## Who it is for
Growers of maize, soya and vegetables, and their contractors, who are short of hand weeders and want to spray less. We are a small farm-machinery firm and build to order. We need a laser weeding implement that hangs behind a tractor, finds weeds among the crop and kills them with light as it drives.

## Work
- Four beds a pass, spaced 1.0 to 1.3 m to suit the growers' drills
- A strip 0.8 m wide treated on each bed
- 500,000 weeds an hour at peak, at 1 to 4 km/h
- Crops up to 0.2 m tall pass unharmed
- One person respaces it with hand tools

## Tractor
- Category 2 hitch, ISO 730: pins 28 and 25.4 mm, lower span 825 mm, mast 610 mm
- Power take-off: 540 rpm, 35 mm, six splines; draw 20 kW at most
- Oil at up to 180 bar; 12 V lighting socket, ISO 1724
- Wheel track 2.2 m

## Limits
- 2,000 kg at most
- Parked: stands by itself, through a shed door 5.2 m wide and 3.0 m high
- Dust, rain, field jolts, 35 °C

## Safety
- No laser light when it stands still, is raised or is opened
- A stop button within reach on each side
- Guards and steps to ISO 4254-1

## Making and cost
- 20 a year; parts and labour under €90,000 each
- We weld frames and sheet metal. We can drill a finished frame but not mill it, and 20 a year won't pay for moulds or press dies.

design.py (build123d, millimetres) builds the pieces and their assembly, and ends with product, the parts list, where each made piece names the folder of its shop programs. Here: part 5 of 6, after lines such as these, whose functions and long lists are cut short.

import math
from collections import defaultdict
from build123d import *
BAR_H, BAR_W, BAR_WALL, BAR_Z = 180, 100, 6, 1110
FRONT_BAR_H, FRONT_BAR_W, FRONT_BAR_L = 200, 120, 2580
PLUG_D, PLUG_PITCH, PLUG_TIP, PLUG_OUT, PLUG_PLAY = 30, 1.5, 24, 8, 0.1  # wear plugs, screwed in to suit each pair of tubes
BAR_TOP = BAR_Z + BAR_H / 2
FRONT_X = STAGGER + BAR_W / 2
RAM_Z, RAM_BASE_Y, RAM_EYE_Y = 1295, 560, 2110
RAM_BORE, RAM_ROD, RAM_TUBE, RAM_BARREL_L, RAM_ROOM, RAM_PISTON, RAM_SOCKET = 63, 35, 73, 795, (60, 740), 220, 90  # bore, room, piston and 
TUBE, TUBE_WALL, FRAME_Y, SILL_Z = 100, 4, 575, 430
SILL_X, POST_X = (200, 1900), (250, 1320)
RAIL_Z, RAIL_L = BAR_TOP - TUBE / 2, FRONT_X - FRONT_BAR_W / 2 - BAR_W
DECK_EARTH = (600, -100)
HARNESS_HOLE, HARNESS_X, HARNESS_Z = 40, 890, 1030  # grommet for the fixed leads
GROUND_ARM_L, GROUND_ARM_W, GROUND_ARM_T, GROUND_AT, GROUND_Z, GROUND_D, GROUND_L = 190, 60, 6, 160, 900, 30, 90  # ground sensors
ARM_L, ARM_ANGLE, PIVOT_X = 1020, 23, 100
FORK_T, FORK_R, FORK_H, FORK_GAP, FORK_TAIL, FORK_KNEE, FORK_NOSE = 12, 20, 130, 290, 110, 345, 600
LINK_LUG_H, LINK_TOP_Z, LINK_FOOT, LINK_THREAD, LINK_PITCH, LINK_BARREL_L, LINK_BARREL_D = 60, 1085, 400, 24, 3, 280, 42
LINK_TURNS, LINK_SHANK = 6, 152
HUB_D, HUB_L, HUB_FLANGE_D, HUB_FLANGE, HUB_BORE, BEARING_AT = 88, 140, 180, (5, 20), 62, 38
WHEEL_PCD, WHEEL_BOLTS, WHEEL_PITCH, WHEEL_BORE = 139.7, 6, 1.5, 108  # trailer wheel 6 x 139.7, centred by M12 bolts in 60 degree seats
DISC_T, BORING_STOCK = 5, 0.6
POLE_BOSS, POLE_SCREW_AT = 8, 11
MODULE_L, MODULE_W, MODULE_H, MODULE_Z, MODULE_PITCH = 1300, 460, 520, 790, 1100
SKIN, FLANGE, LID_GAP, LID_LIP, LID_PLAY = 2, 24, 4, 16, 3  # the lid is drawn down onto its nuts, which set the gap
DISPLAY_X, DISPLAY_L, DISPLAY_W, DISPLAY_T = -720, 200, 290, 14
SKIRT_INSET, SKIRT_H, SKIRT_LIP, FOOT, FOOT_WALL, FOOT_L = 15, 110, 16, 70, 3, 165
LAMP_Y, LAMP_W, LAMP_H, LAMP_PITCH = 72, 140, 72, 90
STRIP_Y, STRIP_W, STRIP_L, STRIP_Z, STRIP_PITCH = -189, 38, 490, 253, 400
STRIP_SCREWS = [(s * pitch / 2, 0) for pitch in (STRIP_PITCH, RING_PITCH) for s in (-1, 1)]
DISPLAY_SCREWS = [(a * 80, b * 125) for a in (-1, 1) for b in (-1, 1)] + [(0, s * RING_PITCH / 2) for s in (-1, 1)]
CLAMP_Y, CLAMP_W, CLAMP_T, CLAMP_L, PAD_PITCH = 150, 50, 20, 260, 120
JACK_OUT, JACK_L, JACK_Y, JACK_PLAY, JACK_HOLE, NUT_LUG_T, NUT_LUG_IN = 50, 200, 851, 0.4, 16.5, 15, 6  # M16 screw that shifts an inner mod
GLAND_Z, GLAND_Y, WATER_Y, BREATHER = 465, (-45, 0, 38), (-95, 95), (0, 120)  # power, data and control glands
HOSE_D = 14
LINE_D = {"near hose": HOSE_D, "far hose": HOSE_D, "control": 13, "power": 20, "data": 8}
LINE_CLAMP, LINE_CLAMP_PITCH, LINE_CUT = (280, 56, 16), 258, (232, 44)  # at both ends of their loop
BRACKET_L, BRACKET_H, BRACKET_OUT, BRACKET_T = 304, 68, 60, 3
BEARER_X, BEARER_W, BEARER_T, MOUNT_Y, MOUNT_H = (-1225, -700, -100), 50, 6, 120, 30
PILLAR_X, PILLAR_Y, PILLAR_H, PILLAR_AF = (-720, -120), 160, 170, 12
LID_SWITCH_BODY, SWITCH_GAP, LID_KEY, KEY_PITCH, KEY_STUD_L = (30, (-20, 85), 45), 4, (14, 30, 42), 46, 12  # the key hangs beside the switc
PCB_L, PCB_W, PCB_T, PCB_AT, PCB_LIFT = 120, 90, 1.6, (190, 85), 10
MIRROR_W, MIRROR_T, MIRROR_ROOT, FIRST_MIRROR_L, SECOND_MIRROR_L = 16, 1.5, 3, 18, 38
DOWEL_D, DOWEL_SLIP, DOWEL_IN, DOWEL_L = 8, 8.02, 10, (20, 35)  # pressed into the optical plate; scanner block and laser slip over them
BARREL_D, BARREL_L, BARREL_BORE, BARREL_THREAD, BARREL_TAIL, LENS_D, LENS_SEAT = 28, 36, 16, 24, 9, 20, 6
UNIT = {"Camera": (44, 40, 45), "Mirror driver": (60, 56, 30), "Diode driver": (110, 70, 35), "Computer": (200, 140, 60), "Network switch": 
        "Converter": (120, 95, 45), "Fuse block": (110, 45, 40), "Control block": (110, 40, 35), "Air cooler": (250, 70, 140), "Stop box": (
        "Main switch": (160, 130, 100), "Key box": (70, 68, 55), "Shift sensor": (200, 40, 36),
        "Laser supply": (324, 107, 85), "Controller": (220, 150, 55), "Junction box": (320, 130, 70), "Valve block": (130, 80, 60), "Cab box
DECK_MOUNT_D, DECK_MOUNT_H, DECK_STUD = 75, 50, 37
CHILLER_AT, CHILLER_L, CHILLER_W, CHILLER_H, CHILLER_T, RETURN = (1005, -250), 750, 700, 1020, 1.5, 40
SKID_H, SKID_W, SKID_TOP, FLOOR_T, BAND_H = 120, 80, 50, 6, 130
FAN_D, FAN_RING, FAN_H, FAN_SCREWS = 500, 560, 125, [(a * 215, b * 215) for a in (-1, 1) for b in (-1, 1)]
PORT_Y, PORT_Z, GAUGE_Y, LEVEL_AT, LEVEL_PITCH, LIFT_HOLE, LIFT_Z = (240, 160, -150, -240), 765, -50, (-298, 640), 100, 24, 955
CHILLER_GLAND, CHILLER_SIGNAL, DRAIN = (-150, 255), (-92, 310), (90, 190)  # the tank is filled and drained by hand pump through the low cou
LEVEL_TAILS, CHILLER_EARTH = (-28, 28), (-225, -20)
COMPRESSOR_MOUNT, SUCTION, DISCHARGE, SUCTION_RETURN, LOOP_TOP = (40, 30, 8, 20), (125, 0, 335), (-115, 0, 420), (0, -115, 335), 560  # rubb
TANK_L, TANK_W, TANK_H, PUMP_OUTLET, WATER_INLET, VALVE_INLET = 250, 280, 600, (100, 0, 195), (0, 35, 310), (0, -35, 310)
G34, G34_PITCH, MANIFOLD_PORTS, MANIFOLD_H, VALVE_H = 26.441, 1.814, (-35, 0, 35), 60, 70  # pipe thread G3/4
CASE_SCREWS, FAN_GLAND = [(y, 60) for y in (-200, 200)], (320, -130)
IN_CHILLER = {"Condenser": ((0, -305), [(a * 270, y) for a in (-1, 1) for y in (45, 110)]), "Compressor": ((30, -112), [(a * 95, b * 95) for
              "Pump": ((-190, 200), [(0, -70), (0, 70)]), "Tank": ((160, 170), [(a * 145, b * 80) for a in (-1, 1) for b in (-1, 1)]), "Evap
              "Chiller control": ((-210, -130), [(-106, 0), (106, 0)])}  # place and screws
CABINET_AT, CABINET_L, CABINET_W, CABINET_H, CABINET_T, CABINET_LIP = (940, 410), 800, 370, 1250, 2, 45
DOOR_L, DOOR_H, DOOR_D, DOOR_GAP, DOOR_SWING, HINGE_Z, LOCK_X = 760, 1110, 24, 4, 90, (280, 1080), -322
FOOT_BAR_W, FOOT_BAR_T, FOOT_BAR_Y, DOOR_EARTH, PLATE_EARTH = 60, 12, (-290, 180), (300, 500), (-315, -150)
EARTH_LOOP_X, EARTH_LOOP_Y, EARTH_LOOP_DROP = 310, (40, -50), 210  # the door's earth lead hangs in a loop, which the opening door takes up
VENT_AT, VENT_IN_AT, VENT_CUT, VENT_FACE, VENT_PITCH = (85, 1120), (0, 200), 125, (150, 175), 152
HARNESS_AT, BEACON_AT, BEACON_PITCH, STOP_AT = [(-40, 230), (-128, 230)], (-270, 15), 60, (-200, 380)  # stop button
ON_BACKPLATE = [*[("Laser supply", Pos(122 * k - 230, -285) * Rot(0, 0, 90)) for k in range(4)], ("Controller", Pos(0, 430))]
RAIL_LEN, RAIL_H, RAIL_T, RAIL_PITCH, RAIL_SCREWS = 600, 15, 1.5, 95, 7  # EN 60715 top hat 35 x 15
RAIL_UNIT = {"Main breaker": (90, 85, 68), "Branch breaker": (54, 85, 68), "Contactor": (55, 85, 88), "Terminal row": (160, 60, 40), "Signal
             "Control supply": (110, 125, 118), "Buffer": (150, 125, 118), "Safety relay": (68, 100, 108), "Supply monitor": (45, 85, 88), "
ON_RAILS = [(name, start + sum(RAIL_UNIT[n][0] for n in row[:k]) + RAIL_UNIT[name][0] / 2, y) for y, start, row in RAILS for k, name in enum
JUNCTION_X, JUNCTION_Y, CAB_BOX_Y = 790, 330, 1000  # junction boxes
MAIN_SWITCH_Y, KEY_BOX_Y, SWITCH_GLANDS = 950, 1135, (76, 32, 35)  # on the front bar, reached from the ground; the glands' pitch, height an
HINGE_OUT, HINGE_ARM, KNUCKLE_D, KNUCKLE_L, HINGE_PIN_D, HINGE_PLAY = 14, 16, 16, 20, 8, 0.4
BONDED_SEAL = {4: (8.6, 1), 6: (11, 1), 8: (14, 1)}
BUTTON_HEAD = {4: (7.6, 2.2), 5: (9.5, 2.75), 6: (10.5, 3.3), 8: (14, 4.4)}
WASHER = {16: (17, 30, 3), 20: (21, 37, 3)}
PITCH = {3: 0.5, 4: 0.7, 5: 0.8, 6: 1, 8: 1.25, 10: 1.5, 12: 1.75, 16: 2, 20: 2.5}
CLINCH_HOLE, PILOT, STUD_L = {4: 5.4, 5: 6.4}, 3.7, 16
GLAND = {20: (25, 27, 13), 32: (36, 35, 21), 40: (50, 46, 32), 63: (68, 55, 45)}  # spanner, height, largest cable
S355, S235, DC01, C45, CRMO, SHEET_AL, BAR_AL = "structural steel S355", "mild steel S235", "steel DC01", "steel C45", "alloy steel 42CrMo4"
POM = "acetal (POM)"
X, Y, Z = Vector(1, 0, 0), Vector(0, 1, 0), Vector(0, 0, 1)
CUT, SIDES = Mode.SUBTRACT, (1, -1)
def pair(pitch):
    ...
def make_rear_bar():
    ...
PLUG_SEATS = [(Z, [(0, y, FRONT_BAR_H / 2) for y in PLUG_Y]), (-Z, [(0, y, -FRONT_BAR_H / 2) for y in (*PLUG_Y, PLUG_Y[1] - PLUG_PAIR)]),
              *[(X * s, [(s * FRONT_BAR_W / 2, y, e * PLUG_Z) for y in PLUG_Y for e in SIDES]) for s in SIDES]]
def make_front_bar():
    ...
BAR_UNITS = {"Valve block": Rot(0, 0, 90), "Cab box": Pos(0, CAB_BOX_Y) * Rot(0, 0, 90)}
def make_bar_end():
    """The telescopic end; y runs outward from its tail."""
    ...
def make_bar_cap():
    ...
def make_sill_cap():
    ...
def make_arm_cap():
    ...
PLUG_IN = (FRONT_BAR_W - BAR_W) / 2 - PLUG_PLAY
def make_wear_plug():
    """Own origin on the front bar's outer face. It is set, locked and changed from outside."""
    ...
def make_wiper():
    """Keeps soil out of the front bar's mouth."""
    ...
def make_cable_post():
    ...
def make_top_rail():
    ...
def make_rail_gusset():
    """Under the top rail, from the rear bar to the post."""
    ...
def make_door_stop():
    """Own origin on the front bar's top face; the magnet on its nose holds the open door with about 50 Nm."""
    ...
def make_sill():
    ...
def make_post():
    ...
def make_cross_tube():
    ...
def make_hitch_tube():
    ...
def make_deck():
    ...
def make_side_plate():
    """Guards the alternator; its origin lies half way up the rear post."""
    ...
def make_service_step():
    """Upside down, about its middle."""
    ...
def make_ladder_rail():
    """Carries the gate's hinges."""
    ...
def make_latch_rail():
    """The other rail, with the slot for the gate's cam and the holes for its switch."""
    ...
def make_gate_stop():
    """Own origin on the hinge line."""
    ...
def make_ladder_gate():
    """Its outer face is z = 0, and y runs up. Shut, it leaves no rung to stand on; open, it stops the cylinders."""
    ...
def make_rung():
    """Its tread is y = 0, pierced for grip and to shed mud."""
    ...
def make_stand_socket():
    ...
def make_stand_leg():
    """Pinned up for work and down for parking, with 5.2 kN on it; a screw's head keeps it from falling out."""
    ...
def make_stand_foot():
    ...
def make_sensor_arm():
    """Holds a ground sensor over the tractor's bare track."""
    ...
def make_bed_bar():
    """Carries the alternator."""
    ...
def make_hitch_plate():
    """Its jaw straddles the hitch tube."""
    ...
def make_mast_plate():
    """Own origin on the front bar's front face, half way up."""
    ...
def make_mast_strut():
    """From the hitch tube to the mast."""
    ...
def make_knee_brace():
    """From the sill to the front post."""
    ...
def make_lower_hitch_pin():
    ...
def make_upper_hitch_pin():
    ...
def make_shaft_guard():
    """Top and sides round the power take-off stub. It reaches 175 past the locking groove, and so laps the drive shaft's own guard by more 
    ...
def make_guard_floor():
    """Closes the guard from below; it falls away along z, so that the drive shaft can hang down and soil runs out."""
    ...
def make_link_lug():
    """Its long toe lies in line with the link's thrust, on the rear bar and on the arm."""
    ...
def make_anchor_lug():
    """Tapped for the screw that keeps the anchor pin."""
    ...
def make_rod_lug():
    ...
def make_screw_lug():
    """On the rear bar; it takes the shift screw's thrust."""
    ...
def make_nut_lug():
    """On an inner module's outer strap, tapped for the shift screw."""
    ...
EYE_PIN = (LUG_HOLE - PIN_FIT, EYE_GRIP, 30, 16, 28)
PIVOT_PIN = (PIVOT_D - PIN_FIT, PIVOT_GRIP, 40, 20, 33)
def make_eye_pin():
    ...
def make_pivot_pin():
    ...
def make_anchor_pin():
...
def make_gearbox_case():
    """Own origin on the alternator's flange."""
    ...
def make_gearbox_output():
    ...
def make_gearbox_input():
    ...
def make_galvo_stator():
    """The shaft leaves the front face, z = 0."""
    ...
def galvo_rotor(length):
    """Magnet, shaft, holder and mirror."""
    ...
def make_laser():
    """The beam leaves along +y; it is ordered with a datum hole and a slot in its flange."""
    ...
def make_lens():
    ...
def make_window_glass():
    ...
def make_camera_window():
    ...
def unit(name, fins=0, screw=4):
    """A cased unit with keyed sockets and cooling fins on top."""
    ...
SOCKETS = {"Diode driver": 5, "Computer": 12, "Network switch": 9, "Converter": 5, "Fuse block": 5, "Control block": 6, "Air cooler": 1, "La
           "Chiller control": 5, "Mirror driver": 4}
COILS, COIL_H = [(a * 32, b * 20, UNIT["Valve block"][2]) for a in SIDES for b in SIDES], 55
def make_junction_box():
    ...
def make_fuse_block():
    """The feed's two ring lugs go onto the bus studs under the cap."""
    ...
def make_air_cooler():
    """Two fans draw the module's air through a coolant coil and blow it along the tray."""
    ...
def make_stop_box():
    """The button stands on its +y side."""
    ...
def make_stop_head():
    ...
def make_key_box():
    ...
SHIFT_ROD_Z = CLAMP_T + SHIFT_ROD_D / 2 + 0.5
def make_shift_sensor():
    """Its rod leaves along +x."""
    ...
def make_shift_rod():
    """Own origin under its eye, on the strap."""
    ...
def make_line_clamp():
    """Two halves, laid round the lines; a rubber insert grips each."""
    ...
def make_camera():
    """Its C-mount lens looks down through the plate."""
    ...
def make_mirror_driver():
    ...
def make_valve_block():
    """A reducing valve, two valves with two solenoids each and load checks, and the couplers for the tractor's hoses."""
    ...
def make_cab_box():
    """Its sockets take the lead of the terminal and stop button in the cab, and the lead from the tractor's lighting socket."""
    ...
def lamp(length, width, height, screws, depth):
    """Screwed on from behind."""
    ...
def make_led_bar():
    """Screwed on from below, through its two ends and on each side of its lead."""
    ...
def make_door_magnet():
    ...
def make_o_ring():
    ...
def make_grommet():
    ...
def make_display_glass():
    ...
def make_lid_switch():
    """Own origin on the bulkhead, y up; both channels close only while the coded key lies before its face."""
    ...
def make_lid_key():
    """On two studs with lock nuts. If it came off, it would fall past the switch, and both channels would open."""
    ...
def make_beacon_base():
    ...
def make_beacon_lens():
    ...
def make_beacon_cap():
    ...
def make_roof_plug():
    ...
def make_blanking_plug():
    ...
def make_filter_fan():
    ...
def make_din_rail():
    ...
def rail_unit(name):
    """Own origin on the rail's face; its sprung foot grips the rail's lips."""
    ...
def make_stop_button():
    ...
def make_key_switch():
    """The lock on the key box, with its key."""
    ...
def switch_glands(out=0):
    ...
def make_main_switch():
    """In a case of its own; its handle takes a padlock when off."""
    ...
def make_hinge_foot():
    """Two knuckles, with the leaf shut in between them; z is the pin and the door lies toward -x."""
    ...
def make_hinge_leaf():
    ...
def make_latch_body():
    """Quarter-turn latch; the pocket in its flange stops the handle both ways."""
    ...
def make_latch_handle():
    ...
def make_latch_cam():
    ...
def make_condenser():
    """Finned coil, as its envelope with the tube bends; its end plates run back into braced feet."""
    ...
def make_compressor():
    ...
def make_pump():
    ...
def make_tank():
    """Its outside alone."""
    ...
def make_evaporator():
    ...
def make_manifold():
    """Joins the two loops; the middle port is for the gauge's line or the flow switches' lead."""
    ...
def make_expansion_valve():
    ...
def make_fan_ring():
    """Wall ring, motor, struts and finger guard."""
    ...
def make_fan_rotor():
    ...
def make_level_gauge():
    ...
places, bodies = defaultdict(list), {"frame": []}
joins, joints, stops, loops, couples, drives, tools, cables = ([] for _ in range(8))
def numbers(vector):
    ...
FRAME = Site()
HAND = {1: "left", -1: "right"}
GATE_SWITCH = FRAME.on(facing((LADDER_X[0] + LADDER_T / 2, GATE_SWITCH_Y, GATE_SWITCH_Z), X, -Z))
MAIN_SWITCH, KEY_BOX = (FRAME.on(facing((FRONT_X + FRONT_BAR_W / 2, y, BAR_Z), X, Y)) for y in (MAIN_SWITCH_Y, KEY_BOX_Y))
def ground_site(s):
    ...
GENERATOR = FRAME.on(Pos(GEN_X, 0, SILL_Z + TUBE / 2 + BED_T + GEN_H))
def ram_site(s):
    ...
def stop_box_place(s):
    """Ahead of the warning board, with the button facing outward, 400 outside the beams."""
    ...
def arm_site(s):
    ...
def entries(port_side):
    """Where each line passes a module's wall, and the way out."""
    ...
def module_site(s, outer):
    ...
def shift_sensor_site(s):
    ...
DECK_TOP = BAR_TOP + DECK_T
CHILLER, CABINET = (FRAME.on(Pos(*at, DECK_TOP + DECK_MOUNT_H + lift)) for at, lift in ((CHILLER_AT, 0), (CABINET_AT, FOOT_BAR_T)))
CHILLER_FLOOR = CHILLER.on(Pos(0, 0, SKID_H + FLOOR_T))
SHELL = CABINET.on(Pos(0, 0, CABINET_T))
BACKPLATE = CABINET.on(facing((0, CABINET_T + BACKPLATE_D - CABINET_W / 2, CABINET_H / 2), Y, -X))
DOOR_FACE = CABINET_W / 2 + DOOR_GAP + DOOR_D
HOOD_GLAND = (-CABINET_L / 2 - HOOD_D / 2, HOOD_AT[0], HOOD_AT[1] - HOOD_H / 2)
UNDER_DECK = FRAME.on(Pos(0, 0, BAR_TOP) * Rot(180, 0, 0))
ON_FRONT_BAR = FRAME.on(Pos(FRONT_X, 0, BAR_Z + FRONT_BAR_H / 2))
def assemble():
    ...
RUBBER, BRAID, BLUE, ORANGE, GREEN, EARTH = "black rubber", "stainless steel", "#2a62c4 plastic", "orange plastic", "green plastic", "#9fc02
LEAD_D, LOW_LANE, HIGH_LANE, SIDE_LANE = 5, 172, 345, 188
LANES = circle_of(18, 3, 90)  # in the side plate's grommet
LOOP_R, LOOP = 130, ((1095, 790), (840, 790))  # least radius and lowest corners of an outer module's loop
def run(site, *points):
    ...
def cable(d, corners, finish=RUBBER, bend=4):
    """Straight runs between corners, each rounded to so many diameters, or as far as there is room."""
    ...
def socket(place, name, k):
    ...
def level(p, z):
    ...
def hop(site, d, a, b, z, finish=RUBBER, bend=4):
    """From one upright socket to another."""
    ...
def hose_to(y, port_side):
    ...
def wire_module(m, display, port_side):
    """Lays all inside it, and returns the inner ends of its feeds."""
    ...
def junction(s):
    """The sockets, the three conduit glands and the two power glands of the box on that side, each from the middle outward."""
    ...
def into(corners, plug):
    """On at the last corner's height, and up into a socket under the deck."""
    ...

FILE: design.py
def through_side(s, lane):
    """Along the top rail, and in through the grommet."""
    (dx, dz), y, z = LANES[lane], FRAME_Y + TUBE / 2 + 14, RAIL_Z + 12 * lane
    return run(FRAME, (POST_X[1] - 70, s * y, z), (HARNESS_X + 90, s * y, z), (HARNESS_X + dx, s * (y + 60), z - 50), (HARNESS_X + dx, s * (y + 60), HARNESS_Z + dz), (HARNESS_X + dx, s * 480, HARNESS_Z + dz))


def wire_side(s):
    """Three cables and the coolant loop of the inner and the outer module, and that side's lamp, stop button, sensors and cylinder."""
    inner, outer, (plugs, _, power) = module_site(s, 0), module_site(s, 1), junction(s)

    def from_inner(y, lane):
        """Over the rear bar, and down between bar and deck."""
        x = 175 + 16 * lane
        return run(inner, (30, y, GLAND_Z), (x + CLAMP_T, y, GLAND_Z)) + run(FRAME, (x, s * 300, 1300), (x, s * 170, 1180), (x, s * 250, 1000 + 8 * lane))

    def from_outer(line):
        """From clamp to clamp, side by side in a free loop of 1.1 m, which takes the slide's whole travel and stays 170 behind the tool bar."""
        port = entries(-s)[0][line]
        x = outer.point(port).X
        return (run(outer, port - Y * s * 30, port - Y * s * (BRACKET_OUT + LINE_CLAMP[2] + 100))
                + run(FRAME, *[(x, s * y, z) for y, z in LOOP], (x, s * (FRAME_Y + TUBE / 2 + LINE_CLAMP[2] + 95), HARNESS_Z), (x, s * 500, HARNESS_Z)))

    inside, outside = wire_module(inner, s < 0, 0), wire_module(outer, False, -s)
    for k, (line, y, near, far) in enumerate(zip(("power", "data", "control"), GLAND_Y, (power[0], *plugs[2:4]), (power[1], *plugs[8:10]))):
        cable(LINE_D[line], into(inside[line] + from_inner(y, k)[1:], near), bend=3.2)
        cable(LINE_D[line], into(outside[line] + from_outer(line)[1:], far), bend=LOOP_R / LINE_D[line])
    back, y, z = SKIRT_INSET + SKIN + 8 - MODULE_L, -s * LAMP_Y, -SKIRT_H / 2
    cable(6, into(run(inner, (back, y, z), (back + 85, y, z), (back + 130, -s * SIDE_LANE, -30), (-170, -s * SIDE_LANE, -30), (-90, y, -130), (60, y, -130))
                  + run(FRAME, (130, s * 330, 760), (130, plugs[1].Y, 1060)), plugs[1]))
    stop, edge = (stop_box_place(s) * Pos(0, -UNIT["Stop box"][1] / 2, 25)).position, FRONT_X + 40
    gland = outer.point((0, GLAND_Y[1], GLAND_Z))
    cable(6, outside["stop"] + run(FRAME.on(body=outer.body), (edge, gland.Y, gland.Z), (edge, s * 1850, BAR_TOP + 40), (edge, s * 1900, BAR_TOP + 6), (edge, stop.Y - s * 60, BAR_TOP + 6), stop - Y * s * 40, stop))
    shift = shift_sensor_site(s).point((-UNIT["Shift sensor"][0] / 2, 0, SHIFT_ROD_Z))
    cable(LEAD_D, into(run(FRAME, shift, shift - Y * s * 50, (shift.X, s * 55, 1060), (420, s * 55, 1060), (680, plugs[10].Y, 1075)), plugs[10]))
    ram = ram_site(s).point((-RAM_TUBE / 2 - 15, 0, RAM_SOCKET))
    cable(LEAD_D, into(run(FRAME, ram, ram - Z * 22, (POST_X[1] + 20, ram.Y, ram.Z - 22)) + through_side(s, 0), plugs[7]))
    ground = ground_site(s).point((0, 0, GROUND_L * 2 / 3))
    cable(LEAD_D, into(run(FRAME, ground, ground + Z * 40, (150, s * 900, 1000), (150, plugs[4].Y, 1000), (400, plugs[4].Y, 1045)), plugs[4]))
    for k, (x, y, z) in enumerate(coil for coil in COILS if coil[0] * s > 0):
        coil, lane = (ON_FRONT_BAR.at * BAR_UNITS["Valve block"] * Pos(x, y, z + COIL_H)).position, 300 + 20 * s + 8 * k
        cable(6, into(run(FRAME, coil, coil + Z * (40 - 8 * s), (coil.X, lane, 1365 - 8 * s), (1370, lane, DECK_TOP + 25), (1300, lane, DECK_TOP + 4), (430, lane, DECK_TOP + 4), (430, lane, 1070)), plugs[5 + k]))
    tails = [CHILLER.point((-CHILLER_L / 2 - 30, y, PORT_Z)) for y in PORT_Y[1 - s:3 - s]]
    loop = {1: [(540, -35, 1850), (530, -20, 1570), (400, 330, 1610), (360, 520, 1540), (330, 470, 1240)], -1: [(540, -480, 1850), (520, -540, 1520), (430, -250, 1520), (380, 0, 1530), (400, 40, 1200)]}[s]
    cable(35, run(FRAME, *loop), bend=7)  # woven sleeve over both hoses
    if s > 0:
        cable(10, run(FRAME, (535, -30, 1720), (515, -130, 1620), (460, -130, 1520)), bend=10)  # strap to the other sleeve
    pair_of = [run(FRAME, tail, tail - X * 62, Vector(loop[0]) + (0, e * 8, 50), *[Vector(p) + Y * e * 8 for p in loop[1:]], Vector(loop[-1]) + (0, e * 8, -190)) for tail, e in zip(tails, SIDES)]
    cable(HOSE_D, pair_of[0] + from_inner(WATER_Y[1], 4)[-2::-1], bend=17)
    cable(HOSE_D, from_inner(WATER_Y[0], 3) + run(FRAME, (950, s * 160, 1000), (1130, s * 260, 1000)) + from_outer(hose_to(WATER_Y[1], -s))[::-1], bend=LOOP_R / HOSE_D)
    cable(HOSE_D, pair_of[1] + run(FRAME, (950, s * 140, 1020), (1150, s * 240, 1020)) + from_outer(hose_to(WATER_Y[0], -s))[::-1], bend=LOOP_R / HOSE_D)
    for y, out, low in ((RAM_BASE_Y + 55, 35, 18), (RAM_BASE_Y + 110, 58, 42)):
        top, z = RAM_Z + RAM_TUBE / 2 + out, BAR_Z + FRONT_BAR_H / 2 + low
        cable(HOSE_D, run(FRAME, (FRONT_X, s * UNIT["Valve block"][0] / 2, z), (FRONT_X, s * (380 - low), z), (FRONT_X, s * (460 - low), top + 55), (FRONT_X, s * y, top + 55), (FRONT_X, s * y, top)))


GEAR = [unit for unit in ON_RAILS if unit[0] != "End clamp"]
BREAKER, MONITOR, FIRST_CONTACTOR, SECOND_CONTACTOR, *LASER_BREAKERS, CONTROL_BREAKER, SUPPLY, CHILLER_BREAKER, OUTGOING, SIGNALS, RELAY, SPEED, FUSES, BUFFER = range(len(GEAR))


def terminal(k, along=0):
    """On the face of a rail unit, as the backplate sees it."""
    name, x, y = GEAR[k]
    return Vector(x + along, y, RAIL_H + RAIL_UNIT[name][2])


def wire_frame():
    (left, left_trunks, _), (right, right_trunks, _) = junction(1), junction(-1)
    conduit, control_box = GLAND[63][2] - 1, IN_CHILLER["Chiller control"][0][0] - UNIT["Chiller control"][0] / 2

    def from_cabinet(start, gland):
        return run(BACKPLATE, start, level(start, 270)) + run(SHELL, (-start.X, 107, 480), (-start.X, *gland))

    def past_plugs(gland):
        """Along the front bar, between its wear plugs."""
        return [gland, gland - Y * 20, (gland.X, gland.Y - 110, BAR_Z + math.copysign(16, gland.Z - BAR_Z))]

    for d, inside, x, low, trunk in ((conduit, from_cabinet(terminal(OUTGOING, 55), HARNESS_AT[0]), 330, 930, left_trunks[2]), (conduit, from_cabinet(terminal(SIGNALS, 25), HARNESS_AT[1]), 330, 930, left_trunks[1]),
                                     (conduit, run(CHILLER, (control_box, *CHILLER_GLAND)), 330, 930, right_trunks[2]), (LINE_D["power"], run(CHILLER, (control_box, *CHILLER_SIGNAL)), 310, 960, right_trunks[1])):
        knee = Vector(x, inside[-1][1].Y, inside[-1][1].Z)
        cable(d, into(inside + run(FRAME, knee, level(knee, low)), trunk), bend=3.3)
    hop(FRAME, 35, left_trunks[0], right_trunks[0], 1000)
    hop(FRAME, 6, Vector(*DECK_EARTH, DECK_TOP - STUD_L), right[0], 1080, EARTH)
    hood, terminals, breaker = SHELL.point(HOOD_GLAND), GENERATOR.point((-110, 120, 170)), BACKPLATE.point(terminal(BREAKER, -25))
    upper, lower = (MAIN_SWITCH.point(p) for p in switch_glands(SWITCH_GLANDS[2]))
    cable(GLAND[40][2] - 2, run(FRAME, terminals, terminals + Y * 130, (lower.X, terminals.Y + 130, terminals.Z - 20), (lower.X, terminals.Y + 130, BAR_Z - 16), *past_plugs(lower)[::-1]), bend=3.1)
    cable(GLAND[40][2] - 2, run(FRAME, *past_plugs(upper), (upper.X, 195, BAR_Z + 16), (upper.X, 195, 830), (410, 195, 830), (410, hood.Y, 830), (410, hood.Y, 1260), level(hood, 1420), hood + Z * 100,
                                (breaker.X, hood.Y, hood.Z + 100), (breaker.X, hood.Y, breaker.Z), breaker), bend=3.1)
    for k, d in enumerate((10, 8)):  # cab lead and lighting
        box = ON_FRONT_BAR.point((-UNIT["Cab box"][1] / 2, CAB_BOX_Y - 85 + 25 * k, 18))
        cable(d, into(run(FRAME, box, box - X * (45 + 14 * k), (box.X - 45 - 14 * k, 720, RAIL_Z + 30)) + through_side(1, 1 + k), left[11 + k]))
    key = KEY_BOX.point((0, -UNIT["Key box"][1] / 2, 25))
    cable(6, into(run(FRAME, key, level(key, 1000), (key.X - 45, key.Y - 45, 1000), (key.X - 45, 480, 1000), (1250, 480, 975), (900, left[13].Y, 975)), left[13]))
    gate = GATE_SWITCH.point((0, LID_SWITCH_BODY[1][0], 20))
    cable(LEAD_D, into(run(FRAME, gate, gate - Y * 50, (gate.X, 880, 1010), (175, 860, 1010), (175, 500, 1010), (650, left[14].Y, 1065)), left[14]))
    x, z = SCRAPER_HOLES[1]
    sensor, side = -HUB_L / 2 - 112, -FORK_GAP / 2 - FORK_T - 6
    cable(LEAD_D, into(run(arm_site(1).on(Pos(-ARM_L, 0, 0)), (x, sensor, z), (x, sensor - 30, z), (130, side, 30), (FORK_KNEE + 10, side, 30), (FORK_KNEE + 130, -60, 30), (ARM_L - 160, -60, 30))
                       + run(FRAME, (60, 920, 720), (140, 800, 990), (140, left[0].Y, 990)), left[0]), bend=5)


def wire_chiller():
    at = {name: Pos(*place, COMPRESSOR_MOUNT[1] * (name == "Compressor")) for name, (place, _) in IN_CHILLER.items()}
    f, base, wall = CHILLER_FLOOR, SKID_H + FLOOR_T, 32 - CHILLER_L / 2

    def on(name, *points):
        return [(at[name] * Pos(*p)).position for p in points]

    plugs = [socket(at["Chiller control"], "Chiller control", k) for k in range(SOCKETS["Chiller control"])]
    hop(f, 10, plugs[1], on("Compressor", (0, 100, 270))[0], 500)
    hop(f, 8, plugs[0], on("Pump", (-35, 0, 175))[0], 330)
    top = CHILLER_H - base
    cable(8, run(f, plugs[2], level(plugs[2], 700), (*FAN_GLAND, 700), (*FAN_GLAND, top + FAN_H + 35), (0, 0, top + FAN_H + 35), (0, 0, top + 120)))
    cable(12, run(f, *on("Condenser", (308, 0, 670), (308, 0, 745)), *on("Evaporator", (*VALVE_INLET[:2], 745), Vector(VALVE_INLET) + Z * VALVE_H)), "copper")
    hop(f, 14, on("Compressor", DISCHARGE)[0], on("Condenser", (-308, 0, 670))[0], 800, BRAID, 6)
    hop(f, 20, on("Compressor", SUCTION)[0], on("Evaporator", SUCTION_RETURN)[0], LOOP_TOP, BRAID)
    cable(20, run(f, *on("Tank", (-TANK_L / 2, 30, 85)), *on("Pump", (155, 0, 85))))
    outlets = on("Pump", *[Vector(PUMP_OUTLET) + (0, -y, MANIFOLD_H) for y in MANIFOLD_PORTS])
    inlets = on("Evaporator", *[Vector(WATER_INLET) + (-x, 0, MANIFOLD_H) for x in MANIFOLD_PORTS])
    for y, end in zip(PORT_Y, (outlets[0], inlets[0], outlets[2], inlets[2])):
        cable(HOSE_D, run(f, (wall, y, PORT_Z - base), (wall + 60, y, PORT_Z - base), level(end, PORT_Z - base), end), BLUE)
    cable(HOSE_D, run(f, *on("Evaporator", (0, UNIT["Evaporator"][1] / 2, 60)), *on("Tank", (90, -TANK_W / 2, 60))), BLUE)
    cable(6, run(f, (wall - 8, GAUGE_Y, PORT_Z - base), (wall + 40, GAUGE_Y, PORT_Z - base), level(outlets[1], 580), outlets[1]), BLUE)
    hop(f, LEAD_D, plugs[3], inlets[1], 605, GREY)  # flow switches
    hop(f, 4, plugs[4], Vector(*CHILLER_EARTH, BONDED_SEAL[6][1] + BUTTON_HEAD[6][1]), 270, EARTH)
    tank = IN_CHILLER["Tank"][0][0] - TANK_L / 2
    cable(HOSE_D, run(f, (wall, DRAIN[0], DRAIN[1] - base), (tank, DRAIN[0], DRAIN[1] - base)), BLUE)
    for z in (LEVEL_AT[1] + tail - base for tail in LEVEL_TAILS):
        cable(6, run(f, (wall - 18, LEVEL_AT[0], z), (wall + 6, LEVEL_AT[0], z), (wall + 6, DRAIN[0], z), (tank, DRAIN[0], z)), BLUE)


def wire_cabinet():
    b = BACKPLATE
    control = [socket(ON_BACKPLATE[-1][1], "Controller", k) for k in range(SOCKETS["Controller"])]
    leads = [(10, terminal(BREAKER, 18), terminal(FIRST_CONTACTOR, -21), RUBBER), (10, terminal(FIRST_CONTACTOR, -9), terminal(SECOND_CONTACTOR, -2), RUBBER),
             (8, terminal(BREAKER), terminal(CONTROL_BREAKER, -14), RUBBER), (6, terminal(CONTROL_BREAKER, 14), terminal(SUPPLY, -25), RUBBER),
             (10, terminal(SECOND_CONTACTOR, 22), terminal(CHILLER_BREAKER, -14), RUBBER), (8, terminal(CHILLER_BREAKER), terminal(OUTGOING, -55), RUBBER),
             (12, terminal(SUPPLY, 25), terminal(BUFFER, -50), BLUE), (12, terminal(BUFFER, 50), terminal(SIGNALS, -38), BLUE), (12, terminal(BUFFER, 10), terminal(FUSES, 16), BLUE),
             (5, terminal(FUSES, -18), terminal(RELAY, -12), BLUE), (5, terminal(FUSES, -10), control[9], BLUE), (6, terminal(FUSES, -2), terminal(SIGNALS, 38), BLUE), (5, terminal(RELAY, -4), terminal(FIRST_CONTACTOR, 14), BLUE), (5, terminal(RELAY, 4), terminal(SECOND_CONTACTOR, -16), BLUE),
             (12, terminal(RELAY, 28), terminal(SIGNALS, -26), BLUE), (5, control[8], terminal(RELAY), BLUE), (12, control[4], terminal(SIGNALS, -14), GREY),
             *[(6, control[k], terminal(SIGNALS, 7 * k - 4), GREEN) for k in range(4)],
             (6, terminal(BREAKER, 34), terminal(MONITOR, 14), RUBBER), (5, terminal(MONITOR, 4), terminal(BREAKER, -8), BLUE), (5, terminal(MONITOR, -4), terminal(RELAY, 12), BLUE),
             (5, terminal(MONITOR, -14), control[10], GREY), (5, terminal(SPEED, 12), terminal(RELAY, 20), BLUE), (5, terminal(SPEED, -8), terminal(SIGNALS, 30), GREY)]
    for k, (d, a, c, finish) in enumerate(leads):
        hop(b, d, a, c, 175 + 4 * k, finish)
    for k, ((name, place), breaker, before) in enumerate(zip(ON_BACKPLATE, LASER_BREAKERS, [terminal(SECOND_CONTACTOR, 10), *[terminal(n, -4) for n in LASER_BREAKERS]])):
        hop(b, 8, before, terminal(breaker, -4), 140)
        hop(b, 8, terminal(breaker, 14), socket(place, name, 0), 150 + 9 * k)
        hop(b, 16, socket(place, name, 1), terminal(OUTGOING, 18 * k - 36), 225 + 17 * k, ORANGE)
    stud = Vector(*PLATE_EARTH, STUD_L - CABINET_T)
    hop(b, 6, stud, terminal(OUTGOING, -70), 240, EARTH)

    def to_plate(d, corners, end, lift, finish=RUBBER):
        cable(d, corners + run(b, level(end, lift), end), finish)

    to_plate(LEAD_D, run(CABINET, (*BEACON_AT, CABINET_H - 8), (*BEACON_AT, CABINET_H - 60)), control[5], 150)
    for e, (y, z), plug in ((-1, VENT_AT, control[6]), (1, VENT_IN_AT, control[7])):
        x = e * (CABINET_L / 2 - 55)
        to_plate(LEAD_D, run(SHELL, (x, y + 52, z + 52), (x - e * 35, y + 52, z + 52)), plug, 285)
    door = CABINET.on(body="door")
    x, z = STOP_AT
    to_plate(LEAD_D, run(door, (x, DOOR_FACE - 47, z), (x, DOOR_FACE - 85, z), (x + 110, DOOR_FACE - 25, z + 18), (DOOR_L / 2 - 110, DOOR_FACE - 25, z + 18))
             + run(CABINET, (DOOR_L / 2 - 70, 140, z + 60), (DOOR_L / 2 - 50, 60, z + 320)), terminal(RELAY, -22), 220, BLUE)
    x, z = DOOR_EARTH
    to_plate(4, run(door, (x, DOOR_FACE - STUD_L, z), (x, DOOR_FACE - 55, z)) + run(CABINET, *[(EARTH_LOOP_X, y, z - EARTH_LOOP_DROP) for y in EARTH_LOOP_Y]), stud, 60, EARTH)


def lay_cables():
    wire_side(1), wire_side(-1), wire_frame(), wire_chiller(), wire_cabinet()


RED, PALE, WHITE, GREY, BLACK, ZINC = "#c41216 paint", "#cdd2d6 paint", "#dfe2e4 paint", "grey paint", "black paint", "zinc steel"
BEARING = "taper roller bearing 30207, 35 x 72 x 18.25"
WHEEL = "trailer wheel 15 x 6J, six cone seats on 139.7, bore 108, with pneumatic tyre 205/70 R15, 950 kg"
LINK = "adjustable top link M24, right and left thread, ball eyes 20, with lock nut"
CYLINDER = "hydraulic cylinder 63/35 x 460, long rod, stop tube, eyes 20, 180 bar, built-in position transducer 24 V"
ALTERNATOR = "three-phase generator, 400 V supply of 16 kVA, four poles, 1500 rpm"
GEARBOX = "step-up gearbox 1:2.8 for a 540 rpm power take-off, 25 kW"
GALVO = "galvanometer motor 22 mm with position encoder and 10 mm mirror, 15 V"
FAN, DISPLAY, BEACON = "external rotor motor 400 V 400 W with 500 mm axial fan, wall ring and finger guard", "touch display 24 V 8 W, IP66", "red LED beacon 24 V 5 W, IP66"
LINCH = "linch pin 10 x 42 with spring ring, DIN 11023"
HINGE, LATCH = "weld-on hinge 16 x 80, three knuckles, for a fixed pin of 8", "quarter-turn latch with key-locked handle and cam, 30 mm grip, sealed, keyed alike with the key switch"
STOP_STATION = "emergency stop station IP67, 40 mm head, twist release, 2 NC"
LID_SENSOR = "coded magnetic safety switch 24 V with its key, two channels, for category 4"
GATE_SENSOR = "coded magnetic safety switch 24 V with its key, two channels, IP69, for category 4"
KEY_STATION = "key switch station IP67, four contacts, key free only when off"
SHIFT_SENSOR = "linear position transducer 24 V, 175 mm, two tracks, rod with ball eye, IP67"


def thread(d, pitch, start, end, male=False, at=(0, 0)):
    return {"male": male, "d": d, "pitch": pitch, "from": [*at, start], "to": [*at, end]}


def threads(d, points, depth):
    return [thread(d, PITCH[d], 0, depth, at=p) for p in points]


def pin_thread(sizes):
    grip, d, length = sizes[1], *sizes[3:]
    return thread(d, PITCH[d], -grip - 7, -grip - length, True)


def port(d, pitch, mouth):
    return thread(d, pitch, mouth[2], mouth[2] - 16, at=mouth[:2])


def plug_threads():
    mouths = [(Vector(x, s * y, z), way) for way, seats in PLUG_SEATS for x, y, z in seats for s in SIDES]
    return [{"male": False, "d": PLUG_D, "pitch": PLUG_PITCH, "from": numbers(at), "to": numbers(at - way * BAR_WALL)} for at, way in mouths]


def made(folder, material, finish, *cut):
    return {"folder": folder, "material": material, "finish": finish, **({"threads": list(cut)} if cut else {})}


def bought(what, material, finish, grams, *cut, **more):
    return {"bought": what, "material": material, "finish": finish, "grams": grams, **({"threads": list(cut)} if cut else {}), **more}


def copies(name, shape):
    return [at * shape for at in places[name]]


def in_barb(k):
    return numbers((places["Hose barb"][k] * Pos(0, 0, 25)).position)


def both(moves):
    return {f"{hand} {name}": value for hand in HAND.values() for name, value in moves.items()}


def aim(across, along):
    """Every beam to a weed of its own."""
    mirrors = [j["name"] for j in joints if " laser " in j["name"]]
    return {name: (across if name.endswith("across") else along) * (-1) ** k for k, name in enumerate(mirrors)}


if __name__ == "__main__":
    order = assemble()
    lay_cables()
    assembly = Compound(children=[
        *copies("Sill", make_sill()),  # Sill
        *copies("Cross tube", make_cross_tube()),  # Cross tube
        *copies("Post", make_post()),  # Post
        *copies("Top rail", make_top_rail()),  # Top rail
        *copies("Rear bar", make_rear_bar()),  # Rear bar
        *copies("Front bar", make_front_bar()),  # Front bar
        *copies("Bar end", make_bar_end()),  # Bar end
        *copies("Mast strut", make_mast_strut()),  # Mast strut
        *copies("Leg", make_leg()),  # Leg
        *copies("Arm tube", make_arm_tube()),  # Arm tube
        *copies("Hitch plate", make_hitch_plate()),  # Hitch plate
        *copies("Mast plate", make_mast_plate()),  # Mast plate
        *copies("Leg cheek", make_leg_cheek()),  # Leg cheek
        *copies("Link lug", make_link_lug()),  # Link lug
        *copies("Anchor lug", make_anchor_lug()),  # Anchor lug
        *copies("Rod lug", make_rod_lug()),  # Rod lug
        *copies("Pivot boss", make_pivot_boss()),  # Pivot boss
        *copies("Rail gusset", make_rail_gusset()),  # Rail gusset
        *copies("Fork side", make_fork_side()),  # Fork side
        *copies("Scraper", make_scraper()),  # Scraper
        *copies("Axle seat", make_axle_seat()),  # Axle seat
        *copies("Bed bar", make_bed_bar()),  # Bed bar
        *copies("Deck", make_deck()),  # Deck
        *copies("Service step", make_service_step()),  # Service step

        *copies("Sill cap", make_sill_cap()),  # Sill cap
        *copies("Bar cap", make_bar_cap()),  # Bar cap
        *copies("Arm cap", make_arm_cap()),  # Arm cap
        *copies("Leg cap", make_leg_cap()),  # Leg cap
        *copies("Side plate", make_side_plate()),  # Side plate
        *copies("Door stop", make_door_stop()),  # Door stop
        *copies("Warning post", make_warning_post()),  # Warning post
        *copies("Warning board", make_warning_board()),  # Warning board
        *copies("Clamp pad", make_clamp_pad()),  # Clamp pad
        *copies("Clamp strap", make_clamp_strap()),  # Clamp strap
        *copies("Shaft guard", make_shaft_guard()),  # Shaft guard
        *copies("Guard floor", make_guard_floor()),  # Guard floor
        *copies("Hitch tube", make_hitch_tube()),  # Hitch tube
        *copies("Knee brace", make_knee_brace()),  # Knee brace
        *copies("Stand socket", make_stand_socket()),  # Stand socket
        *copies("Stand leg", make_stand_leg()),  # Stand leg
        *copies("Stand foot", make_stand_foot()),  # Stand foot
        *copies("Screw lug", make_screw_lug()),  # Screw lug
        *copies("Nut lug", make_nut_lug()),  # Nut lug
        *copies("Ladder rail", make_ladder_rail()),  # Ladder rail
        *copies("Latch rail", make_latch_rail()),  # Latch rail
        *copies("Ladder gate", make_ladder_gate()),  # Ladder gate
        *copies("Gate stop", make_gate_stop()),  # Gate stop
        *copies("Rung", make_rung()),  # Rung
        *copies("Sensor arm", make_sensor_arm()),  # Sensor arm
        *copies("Cable post", make_cable_post()),  # Cable post
        *copies("Wear plug", make_wear_plug()),  # Wear plug
        *copies("Wiper", make_wiper()),  # Wiper
        *copies("Bolt sleeve", make_bolt_sleeve()),  # Bolt sleeve
        *copies("Lower hitch pin", make_lower_hitch_pin()),  # Lower hitch pin
        *copies("Upper hitch pin", make_upper_hitch_pin()),  # Upper hitch pin
        *copies("Eye pin", make_eye_pin()),  # Eye pin
        *copies("Pivot pin", make_pivot_pin()),  # Pivot pin
        *copies("Anchor pin", make_anchor_pin()),  # Anchor pin
        *copies("Axle", make_axle()),  # Axle
        *copies("Hub", make_hub()),  # Hub
        *copies("Hub flange", make_hub_flange()),  # Hub flange
        *copies("Seal spacer", make_seal_spacer()),  # Seal spacer
        *copies("Housing floor", make_housing_floor()),  # Housing floor
        *copies("Housing side", make_housing_side()),  # Housing side
        *copies("Outer floor", make_outer_floor()),  # Outer floor
        *copies("Left port side", make_left_port_side()),  # Left port side
        *copies("Right port side", make_right_port_side()),  # Right port side
        *copies("Loop bracket", make_loop_bracket()),  # Loop bracket
        *copies("Skirt side", make_skirt_side()),  # Skirt side
        *copies("Skirt end", make_skirt_end()),  # Skirt end
        *copies("Lamp skirt", make_lamp_skirt()),  # Lamp skirt
        *copies("Lid", make_lid()),  # Lid
        *copies("Display lid", make_display_lid()),  # Display lid
        *copies("Skirt foot", make_skirt_foot()),  # Skirt foot
        *copies("Lid gasket", make_lid_gasket()),  # Lid gasket
        *copies("Handle", make_handle()),  # Handle
        *copies("Bulkhead", make_bulkhead()),  # Bulkhead
        *copies("Frame web", make_frame_web()),  # Frame web
        *copies("Bearer", make_bearer()),  # Bearer
        *copies("Optical plate", make_optical_plate()),  # Optical plate
        *copies("Scanner block", make_scanner_block()),  # Scanner block
        *copies("Cold plate", make_cold_plate()),  # Cold plate
        *copies("Lens barrel", make_lens_barrel()),  # Lens barrel
        *copies("Window frame", make_window_frame()),  # Window frame
        *copies("Window gasket", make_window_gasket()),  # Window gasket
        *copies("Electronics tray", make_electronics_tray()),  # Electronics tray
        *copies("Interlock board", make_interlock_board()),  # Interlock board
        *copies("Chiller rear", make_chiller_rear()),  # Chiller rear
        *copies("Chiller front", make_chiller_front()),  # Chiller front
        *copies("Chiller hatch", make_chiller_hatch()),  # Chiller hatch
        *copies("Chiller top", make_chiller_top()),  # Chiller top
        *copies("Chiller panel", make_chiller_panel()),  # Chiller panel
        *copies("Grille frame", make_grille_frame()),  # Grille frame
        *copies("Rain roof", make_rain_roof()),  # Rain roof
        *copies("Cabinet shell", make_cabinet_shell()),  # Cabinet shell
        *copies("Cabinet bottom", make_cabinet_bottom()),  # Cabinet bottom
        *copies("Cabinet top", make_cabinet_top()),  # Cabinet top
        *copies("Cable hood", make_cable_hood()),  # Cable hood
        *copies("Cabinet door", make_cabinet_door()),  # Cabinet door
        *copies("Backplate", make_backplate()),  # Backplate
        *copies("Backplate rib", make_backplate_rib()),  # Backplate rib
        *copies("Chiller skid", make_chiller_skid()),  # Chiller skid
        *copies("Chiller floor", make_chiller_floor()),  # Chiller floor
        *copies("Foot bar", make_foot_bar()),  # Foot bar
        *copies("Grille", make_grille()),  # Grille
        *copies("Roof post", make_roof_post()),  # Roof post
        *copies("Door gasket", make_door_gasket()),  # Door gasket
        *copies("Screw M3x6", cap_screw(3, 6)),  # Screw M3x6
        *copies("Screw M4x8", cap_screw(4, 8)),  # Screw M4x8
        *copies("Screw M4x35", cap_screw(4, 35)),  # Screw M4x35
        *copies("Screw M5x90", cap_screw(5, 90)),  # Screw M5x90
        *copies("Screw M8x12", cap_screw(8, 12)),  # Screw M8x12
        *copies("Dowel 8x20", dowel(DOWEL_L[0])),  # Dowel 8x20
        *copies("Dowel 8x35", dowel(DOWEL_L[1])),  # Dowel 8x35
        *copies("Screw M5x35", cap_screw(5, 35)),  # Screw M5x35
        *copies("Screw M5x10", button_screw(5, 10)),  # Screw M5x10
        *copies("Screw M5x16", button_screw(5, 16)),  # Screw M5x16
        *copies("Screw M6x8", button_screw(6, 8)),  # Screw M6x8
        *copies("Screw M6x12", button_screw(6, 12)),  # Screw M6x12
        *copies("Screw M6x30", button_screw(6, 30)),  # Screw M6x30
        *copies("Screw M6x40", button_screw(6, 40)),  # Screw M6x40
        *copies("Screw M8x16", button_screw(8, 16)),  # Screw M8x16
        *copies("Wheel bolt", make_wheel_bolt()),  # Wheel bolt
        *copies("Bolt M16x200", hex_bolt(16, JACK_L)),  # Bolt M16x200
        *copies("Bolt M12x25", hex_bolt(12, 25)),  # Bolt M12x25
        *copies("Bolt M12x35", hex_bolt(12, 35)),  # Bolt M12x35
        *copies("Bolt M16x45", hex_bolt(16, 45)),  # Bolt M16x45
        *copies("Bolt M16x140", hex_bolt(16, 140)),  # Bolt M16x140
        *copies("Lock nut M6", lock_nut(6)),  # Lock nut M6
        *copies("Lock nut M4", lock_nut(4)),  # Lock nut M4
        *copies("Lock nut M8", lock_nut(8)),  # Lock nut M8
        *copies("Lock nut M12", lock_nut(12)),  # Lock nut M12
        *copies("Lock nut M16", lock_nut(16)),  # Lock nut M16
        *copies("Lock nut M20", lock_nut(20)),  # Lock nut M20
        *copies("Washer M16", ring(*WASHER[16])),  # Washer M16
        *copies("Washer M20", ring(*WASHER[20])),  # Washer M20
        *copies("Tapping screw", make_tapping_screw()),  # Tapping screw
        *copies("Clinch nut M4", clinch_nut(4)),  # Clinch nut M4
        *copies("Rivet nut", make_rivet_nut()),  # Rivet nut
        *copies("Nut M8", plain_nut(8, 13, 6.8)),  # Nut M8
        *copies("Earth stud", plain_stud(6, STUD_L, Z)),  # Earth stud
        *copies("Stud M4", plain_stud(4, KEY_STUD_L, Z)),  # Stud M4
        *copies("Earth screw", seal_screw(6, 10)),  # Earth screw
        *copies("Set screw", plain_stud(6, POLE_BOSS, -Z)),  # Set screw
        *copies("Door magnet", make_door_magnet()),  # Door magnet
        *copies("Stand pin", make_stand_pin()),  # Stand pin
        *copies("Ground sensor", make_ground_sensor()),  # Ground sensor
        *copies("Nut M30", plain_nut(GROUND_D, 36, 5)),  # Nut M30
        *copies("Plug nut", plain_nut(PLUG_D, 36, 5)),  # Plug nut
        *copies("Nut M32", plain_nut(32, 41, 7)),  # Nut M32
        *copies("Sensor nut", plain_nut(12, 18, 6)),  # Sensor nut
        *copies("Nut M20", plain_nut(20, 26, 6)),  # Nut M20
        *copies("Nut M22", plain_nut(22, 29, 6)),  # Nut M22
        *copies("Nut M40", plain_nut(40, 50, 7)),  # Nut M40
        *copies("Nut M63", plain_nut(63, 75, 8)),  # Nut M63
        *copies("Gland M20", gland(20)),  # Gland M20
        *copies("Gland M32", gland(32)),  # Gland M32
        *copies("Hood gland", make_hood_gland()),  # Hood gland
        *copies("Gland M63", gland(63)),  # Gland M63
        *copies("Seal screw M4x8", seal_screw(4, 8)),  # Seal screw M4x8
        *copies("Seal screw M6x12", seal_screw(6, 12)),  # Seal screw M6x12
        *copies("Seal screw M6x20", seal_screw(6, 20)),  # Seal screw M6x20
        *copies("Seal screw M8x16", seal_screw(8, 16)),  # Seal screw M8x16
        *copies("Blind nut", make_blind_nut()),  # Blind nut
        *copies("O-ring", make_o_ring()),  # O-ring
        *copies("Grommet", make_grommet()),  # Grommet
        *copies("Line clamp", make_line_clamp()),  # Line clamp
        *copies("Water coupling", make_water_coupling()),  # Water coupling
        *copies("Breather", make_breather()),  # Breather
        *copies("Pressure gauge", make_pressure_gauge()),  # Pressure gauge
        *copies("Level gauge", make_level_gauge()),  # Level gauge
        *copies("Hose barb", make_hose_barb()),  # Hose barb
        *copies("Screw plug", make_screw_plug()),  # Screw plug
        *copies("Linch pin", make_linch_pin()),  # Linch pin
        *copies("Linch ring", make_linch_ring()),  # Linch ring
        *copies("Pivot bush", make_bush()),  # Pivot bush
        *copies("Bearing cup", make_bearing_cup()),  # Bearing cup
        *copies("Bearing cone", make_bearing_cone()),  # Bearing cone
        *copies("Shaft seal", make_shaft_seal()),  # Shaft seal
        *copies("Axle nut", make_axle_nut()),  # Axle nut
        *copies("Tyre", make_tyre()),  # Tyre
        *copies("Rim", make_rim()),  # Rim
        *copies("Pole wheel", make_pole_wheel()),  # Pole wheel
        *copies("Speed sensor", make_speed_sensor()),  # Speed sensor
        *copies("Link upper eye", link_eye(LINK_SHANK)),  # Link upper eye
        *copies("Link lower eye", link_eye(LINK_SHANK)),  # Link lower eye
        *copies("Link barrel", make_link_barrel()),  # Link barrel
        *copies("Link lock nut", plain_nut(LINK_THREAD, 36, 12)),  # Link lock nut
        *copies("Cylinder barrel", make_ram_barrel()),  # Cylinder barrel
        *copies("Cylinder pipe", make_ram_pipe()),  # Cylinder pipe
        *copies("Cylinder rod", make_ram_rod()),  # Cylinder rod
        *copies("Valve block", make_valve_block()),  # Valve block
        *copies("Alternator stator", make_alternator_stator()),  # Alternator stator
        *copies("Alternator rotor", make_alternator_rotor()),  # Alternator rotor
        *copies("Gearbox case", make_gearbox_case()),  # Gearbox case
        *copies("Gearbox output", make_gearbox_output()),  # Gearbox output
        *copies("Gearbox input", make_gearbox_input()),  # Gearbox input
        *copies("Galvanometer", make_galvo_stator()),  # Galvanometer
        *copies("First mirror", galvo_rotor(FIRST_MIRROR_L)),  # First mirror
        *copies("Second mirror", galvo_rotor(SECOND_MIRROR_L)),  # Second mirror
        *copies("Laser", make_laser()),  # Laser
        *copies("Focusing lens", make_lens()),  # Focusing lens
        *copies("Exit window", make_window_glass()),  # Exit window
        *copies("Camera window", make_camera_window()),  # Camera window
        *copies("Camera", make_camera()),  # Camera
        *copies("Mirror driver", make_mirror_driver()),  # Mirror driver
        *copies("Diode driver", unit("Diode driver", 5)),  # Diode driver
        *copies("Computer", unit("Computer", 9)),  # Computer
        *copies("Network switch", unit("Network switch")),  # Network switch
        *copies("Converter", unit("Converter", 5)),  # Converter
        *copies("Fuse block", make_fuse_block()),  # Fuse block
        *copies("Control block", unit("Control block")),  # Control block
        *copies("Air cooler", make_air_cooler()),  # Air cooler
        *copies("Stop box", make_stop_box()),  # Stop box
        *copies("Stop head", make_stop_head()),  # Stop head
        *copies("Main switch", make_main_switch()),  # Main switch
        *copies("Key box", make_key_box()),  # Key box
        *copies("Shift sensor", make_shift_sensor()),  # Shift sensor
        *copies("Shift rod", make_shift_rod()),  # Shift rod
        *copies("Laser supply", unit("Laser supply", 7)),  # Laser supply
        *copies("Controller", unit("Controller")),  # Controller
        *copies("Junction box", make_junction_box()),  # Junction box
        *copies("Cab box", make_cab_box()),  # Cab box
        *copies("Chiller control", unit("Chiller control", screw=6)),  # Chiller control
        *copies("Evaporator", make_evaporator()),  # Evaporator
        *copies("Supply manifold", make_manifold()),  # Supply manifold
        *copies("Return manifold", make_manifold()),  # Return manifold
        *copies("Expansion valve", make_expansion_valve()),  # Expansion valve
        *copies("Condenser", make_condenser()),  # Condenser
        *copies("Compressor", make_compressor()),  # Compressor
        *copies("Pump", make_pump()),  # Pump
        *copies("Tank", make_tank()),  # Tank
        *copies("Fan ring", make_fan_ring()),  # Fan ring
        *copies("Fan rotor", make_fan_rotor()),  # Fan rotor
        *copies("Plate mount", rubber_mount(30, MOUNT_H, 8, 20, True)),  # Plate mount
        *copies("Compressor mount", rubber_mount(*COMPRESSOR_MOUNT, False)),  # Compressor mount
        *copies("Deck mount", rubber_mount(DECK_MOUNT_D, DECK_MOUNT_H, 12, DECK_STUD, False)),  # Deck mount
        *copies("Tray pillar", pillar(6, PILLAR_AF, PILLAR_H, 10)),  # Tray pillar
        *copies("Board spacer", pillar(3, 5.5, PCB_LIFT, 6)),  # Board spacer
        *copies("LED bar", make_led_bar()),  # LED bar
        *copies("Status strip", lamp(STRIP_L, STRIP_W, 9, STRIP_SCREWS, 7.5)),  # Status strip
        *copies("Tail lamp", lamp(LAMP_W, LAMP_H, 20, pair(LAMP_PITCH), 9)),  # Tail lamp
        *copies("Display case", lamp(DISPLAY_L, DISPLAY_W, DISPLAY_T, DISPLAY_SCREWS, 9)),  # Display case
        *copies("Display glass", make_display_glass()),  # Display glass
        *copies("Lid switch", make_lid_switch()),  # Lid switch
        *copies("Lid key", make_lid_key()),  # Lid key
        *copies("Gate switch", make_lid_switch()),  # Gate switch
        *copies("Gate key", make_lid_key()),  # Gate key
        *copies("Beacon base", make_beacon_base()),  # Beacon base
        *copies("Beacon lens", make_beacon_lens()),  # Beacon lens
        *copies("Beacon cap", make_beacon_cap()),  # Beacon cap
        *copies("Roof plug", make_roof_plug()),  # Roof plug
        *copies("Blanking plug", make_blanking_plug()),  # Blanking plug
        *copies("Filter fan", make_filter_fan()),  # Filter fan
        *copies("DIN rail", make_din_rail()),  # DIN rail
        *copies("Main breaker", rail_unit("Main breaker")),  # Main breaker
        *copies("Contactor", rail_unit("Contactor")),  # Contactor
        *copies("Branch breaker", rail_unit("Branch breaker")),  # Branch breaker
        *copies("Terminal row", rail_unit("Terminal row")),  # Terminal row
        *copies("Signal terminals", rail_unit("Signal terminals")),  # Signal terminals
        *copies("Buffer", rail_unit("Buffer")),  # Buffer
        *copies("Control supply", rail_unit("Control supply")),  # Control supply
        *copies("Safety relay", rail_unit("Safety relay")),  # Safety relay
        *copies("Supply monitor", rail_unit("Supply monitor")),  # Supply monitor
        *copies("Speed monitor", rail_unit("Speed monitor")),  # Speed monitor
        *copies("Control fuses", rail_unit("Control fuses")),  # Control fuses
        *copies("End clamp", rail_unit("End clamp")),  # End clamp
        *copies("Stop button", make_stop_button()),  # Stop button
        *copies("Key switch", make_key_switch()),  # Key switch
        *copies("Hinge foot", make_hinge_foot()),  # Hinge foot
        *copies("Hinge leaf", make_hinge_leaf()),  # Hinge leaf
        *copies("Gate hinge foot", make_hinge_foot()),  # Gate hinge foot
        *copies("Gate hinge leaf", make_hinge_leaf()),  # Gate hinge leaf
        *copies("Hinge pin", dowel(4 * KNUCKLE_L)),  # Hinge pin
        *copies("Latch body", make_latch_body()),  # Latch body
        *copies("Latch handle", make_latch_handle()),  # Latch handle
        *copies("Latch cam", make_latch_cam()),  # Latch cam
    ])

    product = {
        "name": "Tractor-mounted laser weeder",
        "yearly": 20,
        "pieces": {
            "Sill": made("sill", S355, RED),
            "Cross tube": made("cross_tube", S355, RED),
            "Post": made("post", S355, RED),
            "Top rail": made("top_rail", S355, RED),
            "Rear bar": made("rear_bar", S355, RED),
            "Front bar": made("front_bar", S355, RED, *plug_threads()),
            "Bar end": made("bar_end", S355, RED),
            "Mast strut": made("mast_strut", S355, RED),
            "Leg": made("leg", S355, RED),
            "Arm tube": made("arm_tube", S355, RED),
            "Hitch plate": made("hitch_plate", S355, RED),
            "Mast plate": made("mast_plate", S355, RED),
            "Leg cheek": made("leg_cheek", S355, RED),
            "Link lug": made("link_lug", S355, RED),
            "Anchor lug": made("anchor_lug", S355, RED),
            "Rod lug": made("rod_lug", S355, RED),
            "Pivot boss": made("pivot_boss", S355, RED),
            "Rail gusset": made("rail_gusset", S355, RED),
            "Fork side": made("fork_side", S355, RED),
            "Scraper": made("scraper", S355, RED),
            "Axle seat": made("axle_seat", S235, RED),
            "Bed bar": made("bed_bar", S235, RED),
            "Deck": made("deck", S235, RED),
            "Service step": made("service_step", S235, RED),
            "Sill cap": made("sill_cap", S235, RED),
            "Bar cap": made("bar_cap", S235, RED),
            "Arm cap": made("arm_cap", S235, RED),
            "Leg cap": made("leg_cap", S235, RED),
            "Side plate": made("side_plate", S235, RED),
            "Door stop": made("door_stop", S235, RED),
            "Warning post": made("warning_post", S235, RED),
            "Warning board": made("warning_board", S235, RED),
            "Clamp pad": made("clamp_pad", S235, RED),
            "Clamp strap": made("clamp_strap", S235, RED),
            "Shaft guard": made("shaft_guard", S235, "yellow paint"),
            "Guard floor": made("guard_floor", S235, "yellow paint"),
            "Hitch tube": made("hitch_tube", S355, RED),
            "Knee brace": made("knee_brace", S355, RED),
            "Stand socket": made("stand_socket", S355, RED),
            "Stand leg": made("stand_leg", S355, RED),
            "Stand foot": made("stand_foot", S235, RED),
            "Screw lug": made("screw_lug", S235, RED),
            "Nut lug": made("nut_lug", S235, RED, *threads(16, [(0, JACK_OUT - CLAMP_T)], NUT_LUG_T)),
            "Ladder rail": made("ladder_rail", S235, RED),
            "Latch rail": made("latch_rail", S235, RED),
            "Ladder gate": made("ladder_gate", S235, RED),
            "Gate stop": made("gate_stop", S235, RED),
            "Rung": made("rung", S235, RED),
            "Sensor arm": made("sensor_arm", S235, RED),
            "Cable post": made("cable_post", S235, RED),
            "Wear plug": made("wear_plug", POM, "#b01418 plastic", thread(PLUG_D, PLUG_PITCH, 2 - PLUG_IN, PLUG_OUT, True)),
            "Wiper": made("wiper", "rubber NBR", "black rubber"),
            "Bolt sleeve": made("bolt_sleeve", POM, "black plastic"),
            "Lower hitch pin": made("lower_hitch_pin", CRMO, ZINC),
            "Upper hitch pin": made("upper_hitch_pin", CRMO, ZINC),
            "Eye pin": made("eye_pin", CRMO, ZINC, pin_thread(EYE_PIN)),
            "Pivot pin": made("pivot_pin", CRMO, ZINC, pin_thread(PIVOT_PIN)),
            "Anchor pin": made("anchor_pin", CRMO, ZINC),
            "Axle": made("axle", C45, ZINC),
            "Hub": made("hub", S355, BLACK),
            "Hub flange": made("hub_flange", S355, BLACK),
            "Seal spacer": made("seal_spacer", C45, ZINC),
            "Housing floor": made("housing_floor", SHEET_AL, PALE),
            "Housing side": made("housing_side", SHEET_AL, PALE),
            "Outer floor": made("outer_floor", SHEET_AL, PALE),
            "Left port side": made("left_port_side", SHEET_AL, PALE),
            "Right port side": made("right_port_side", SHEET_AL, PALE),
            "Loop bracket": made("loop_bracket", SHEET_AL, PALE),
            "Skirt side": made("skirt_side", SHEET_AL, PALE),
            "Skirt end": made("skirt_end", SHEET_AL, PALE),
            "Lamp skirt": made("lamp_skirt", SHEET_AL, PALE),
            "Lid": made("lid", SHEET_AL, PALE),
            "Display lid": made("display_lid", SHEET_AL, PALE),
            "Skirt foot": made("skirt_foot", "aluminium 6063-T6", PALE),
            "Lid gasket": made("lid_gasket", "foam", "black rubber"),
            "Handle": made("handle", "stainless steel 304", "stainless steel"),
            "Bulkhead": made("bulkhead", S355, GREY),
            "Frame web": made("frame_web", S235, GREY),
            "Bearer": made("bearer", S235, GREY),
            "Optical plate": made("optical_plate", BAR_AL, "aluminium"),
            "Scanner block": made("scanner_block", BAR_AL, "black anodised aluminium"),
            "Cold plate": made("cold_plate", BAR_AL, "aluminium"),
            "Lens barrel": made("lens_barrel", BAR_AL, "black anodised aluminium", thread(BARREL_THREAD, 1, -2, -BARREL_TAIL, True)),
            "Window frame": made("window_frame", BAR_AL, "black anodised aluminium"),
            "Window gasket": made("window_gasket", "foam", "black rubber"),
            "Electronics tray": made("electronics_tray", SHEET_AL, "aluminium"),
            "Interlock board": made("interlock_board", "FR4", "green"),
            "Chiller rear": made("chiller_rear", DC01, WHITE),
            "Chiller front": made("chiller_front", DC01, WHITE),
            "Chiller hatch": made("chiller_hatch", DC01, WHITE),
            "Chiller top": made("chiller_top", DC01, WHITE),
            "Chiller panel": made("chiller_panel", DC01, WHITE),
            "Grille frame": made("grille_frame", DC01, WHITE),
            "Rain roof": made("rain_roof", DC01, WHITE),
            "Cabinet shell": made("cabinet_shell", DC01, WHITE),
            "Cabinet bottom": made("cabinet_bottom", DC01, WHITE),
            "Cabinet top": made("cabinet_top", DC01, WHITE),
            "Cable hood": made("cable_hood", DC01, WHITE),
            "Cabinet door": made("cabinet_door", DC01, WHITE),
            "Backplate": made("backplate", DC01, WHITE),
            "Backplate rib": made("backplate_rib", S235, WHITE),
            "Chiller skid": made("chiller_skid", S235, WHITE),
            "Chiller floor": made("chiller_floor", S235, WHITE),
            "Foot bar": made("foot_bar", S235, WHITE),
            "Grille": made("grille", DC01, "#85888a paint"),
            "Roof post": made("roof_post", BAR_AL, WHITE),
            "Door gasket": made("door_gasket", "foam", "black rubber"),
            "Screw M3x6": {"bought": "ISO4762 M3x6"},
            "Screw M4x8": {"bought": "ISO4762 M4x8"},
            "Screw M4x35": {"bought": "ISO4762 M4x35"},
            "Screw M5x90": {"bought": "ISO4762 M5x90"},
            "Screw M8x12": {"bought": "ISO4762 M8x12"},
            "Dowel 8x20": {"bought": "ISO2338 8x20"},
            "Dowel 8x35": {"bought": "ISO2338 8x35"},
            "Screw M5x35": {"bought": "ISO4762 M5x35"},
            "Screw M5x10": {"bought": "ISO7380 M5x10", "finish": "stainless steel"},
            "Screw M5x16": {"bought": "ISO7380 M5x16", "finish": "stainless steel"},
            "Screw M6x8": {"bought": "ISO7380 M6x8", "finish": "stainless steel"},
            "Screw M6x12": {"bought": "ISO7380 M6x12", "finish": "stainless steel"},
            "Screw M6x30": {"bought": "ISO7380 M6x30", "finish": "stainless steel"},
            "Screw M6x40": {"bought": "ISO7380 M6x40", "finish": "stainless steel"},
            "Screw M8x16": {"bought": "ISO7380 M8x16", "finish": "stainless steel"},
            "Wheel bolt": bought("wheel bolt M12 x 1.5, 60 degree cone, 19 across flats", "steel", ZINC, 52, thread(12, WHEEL_PITCH, -DISC_T, -23, True)),
            "Bolt M16x200": {"bought": "ISO4017 M16x200"},
            "Bolt M12x25": {"bought": "ISO4017 M12x25"},
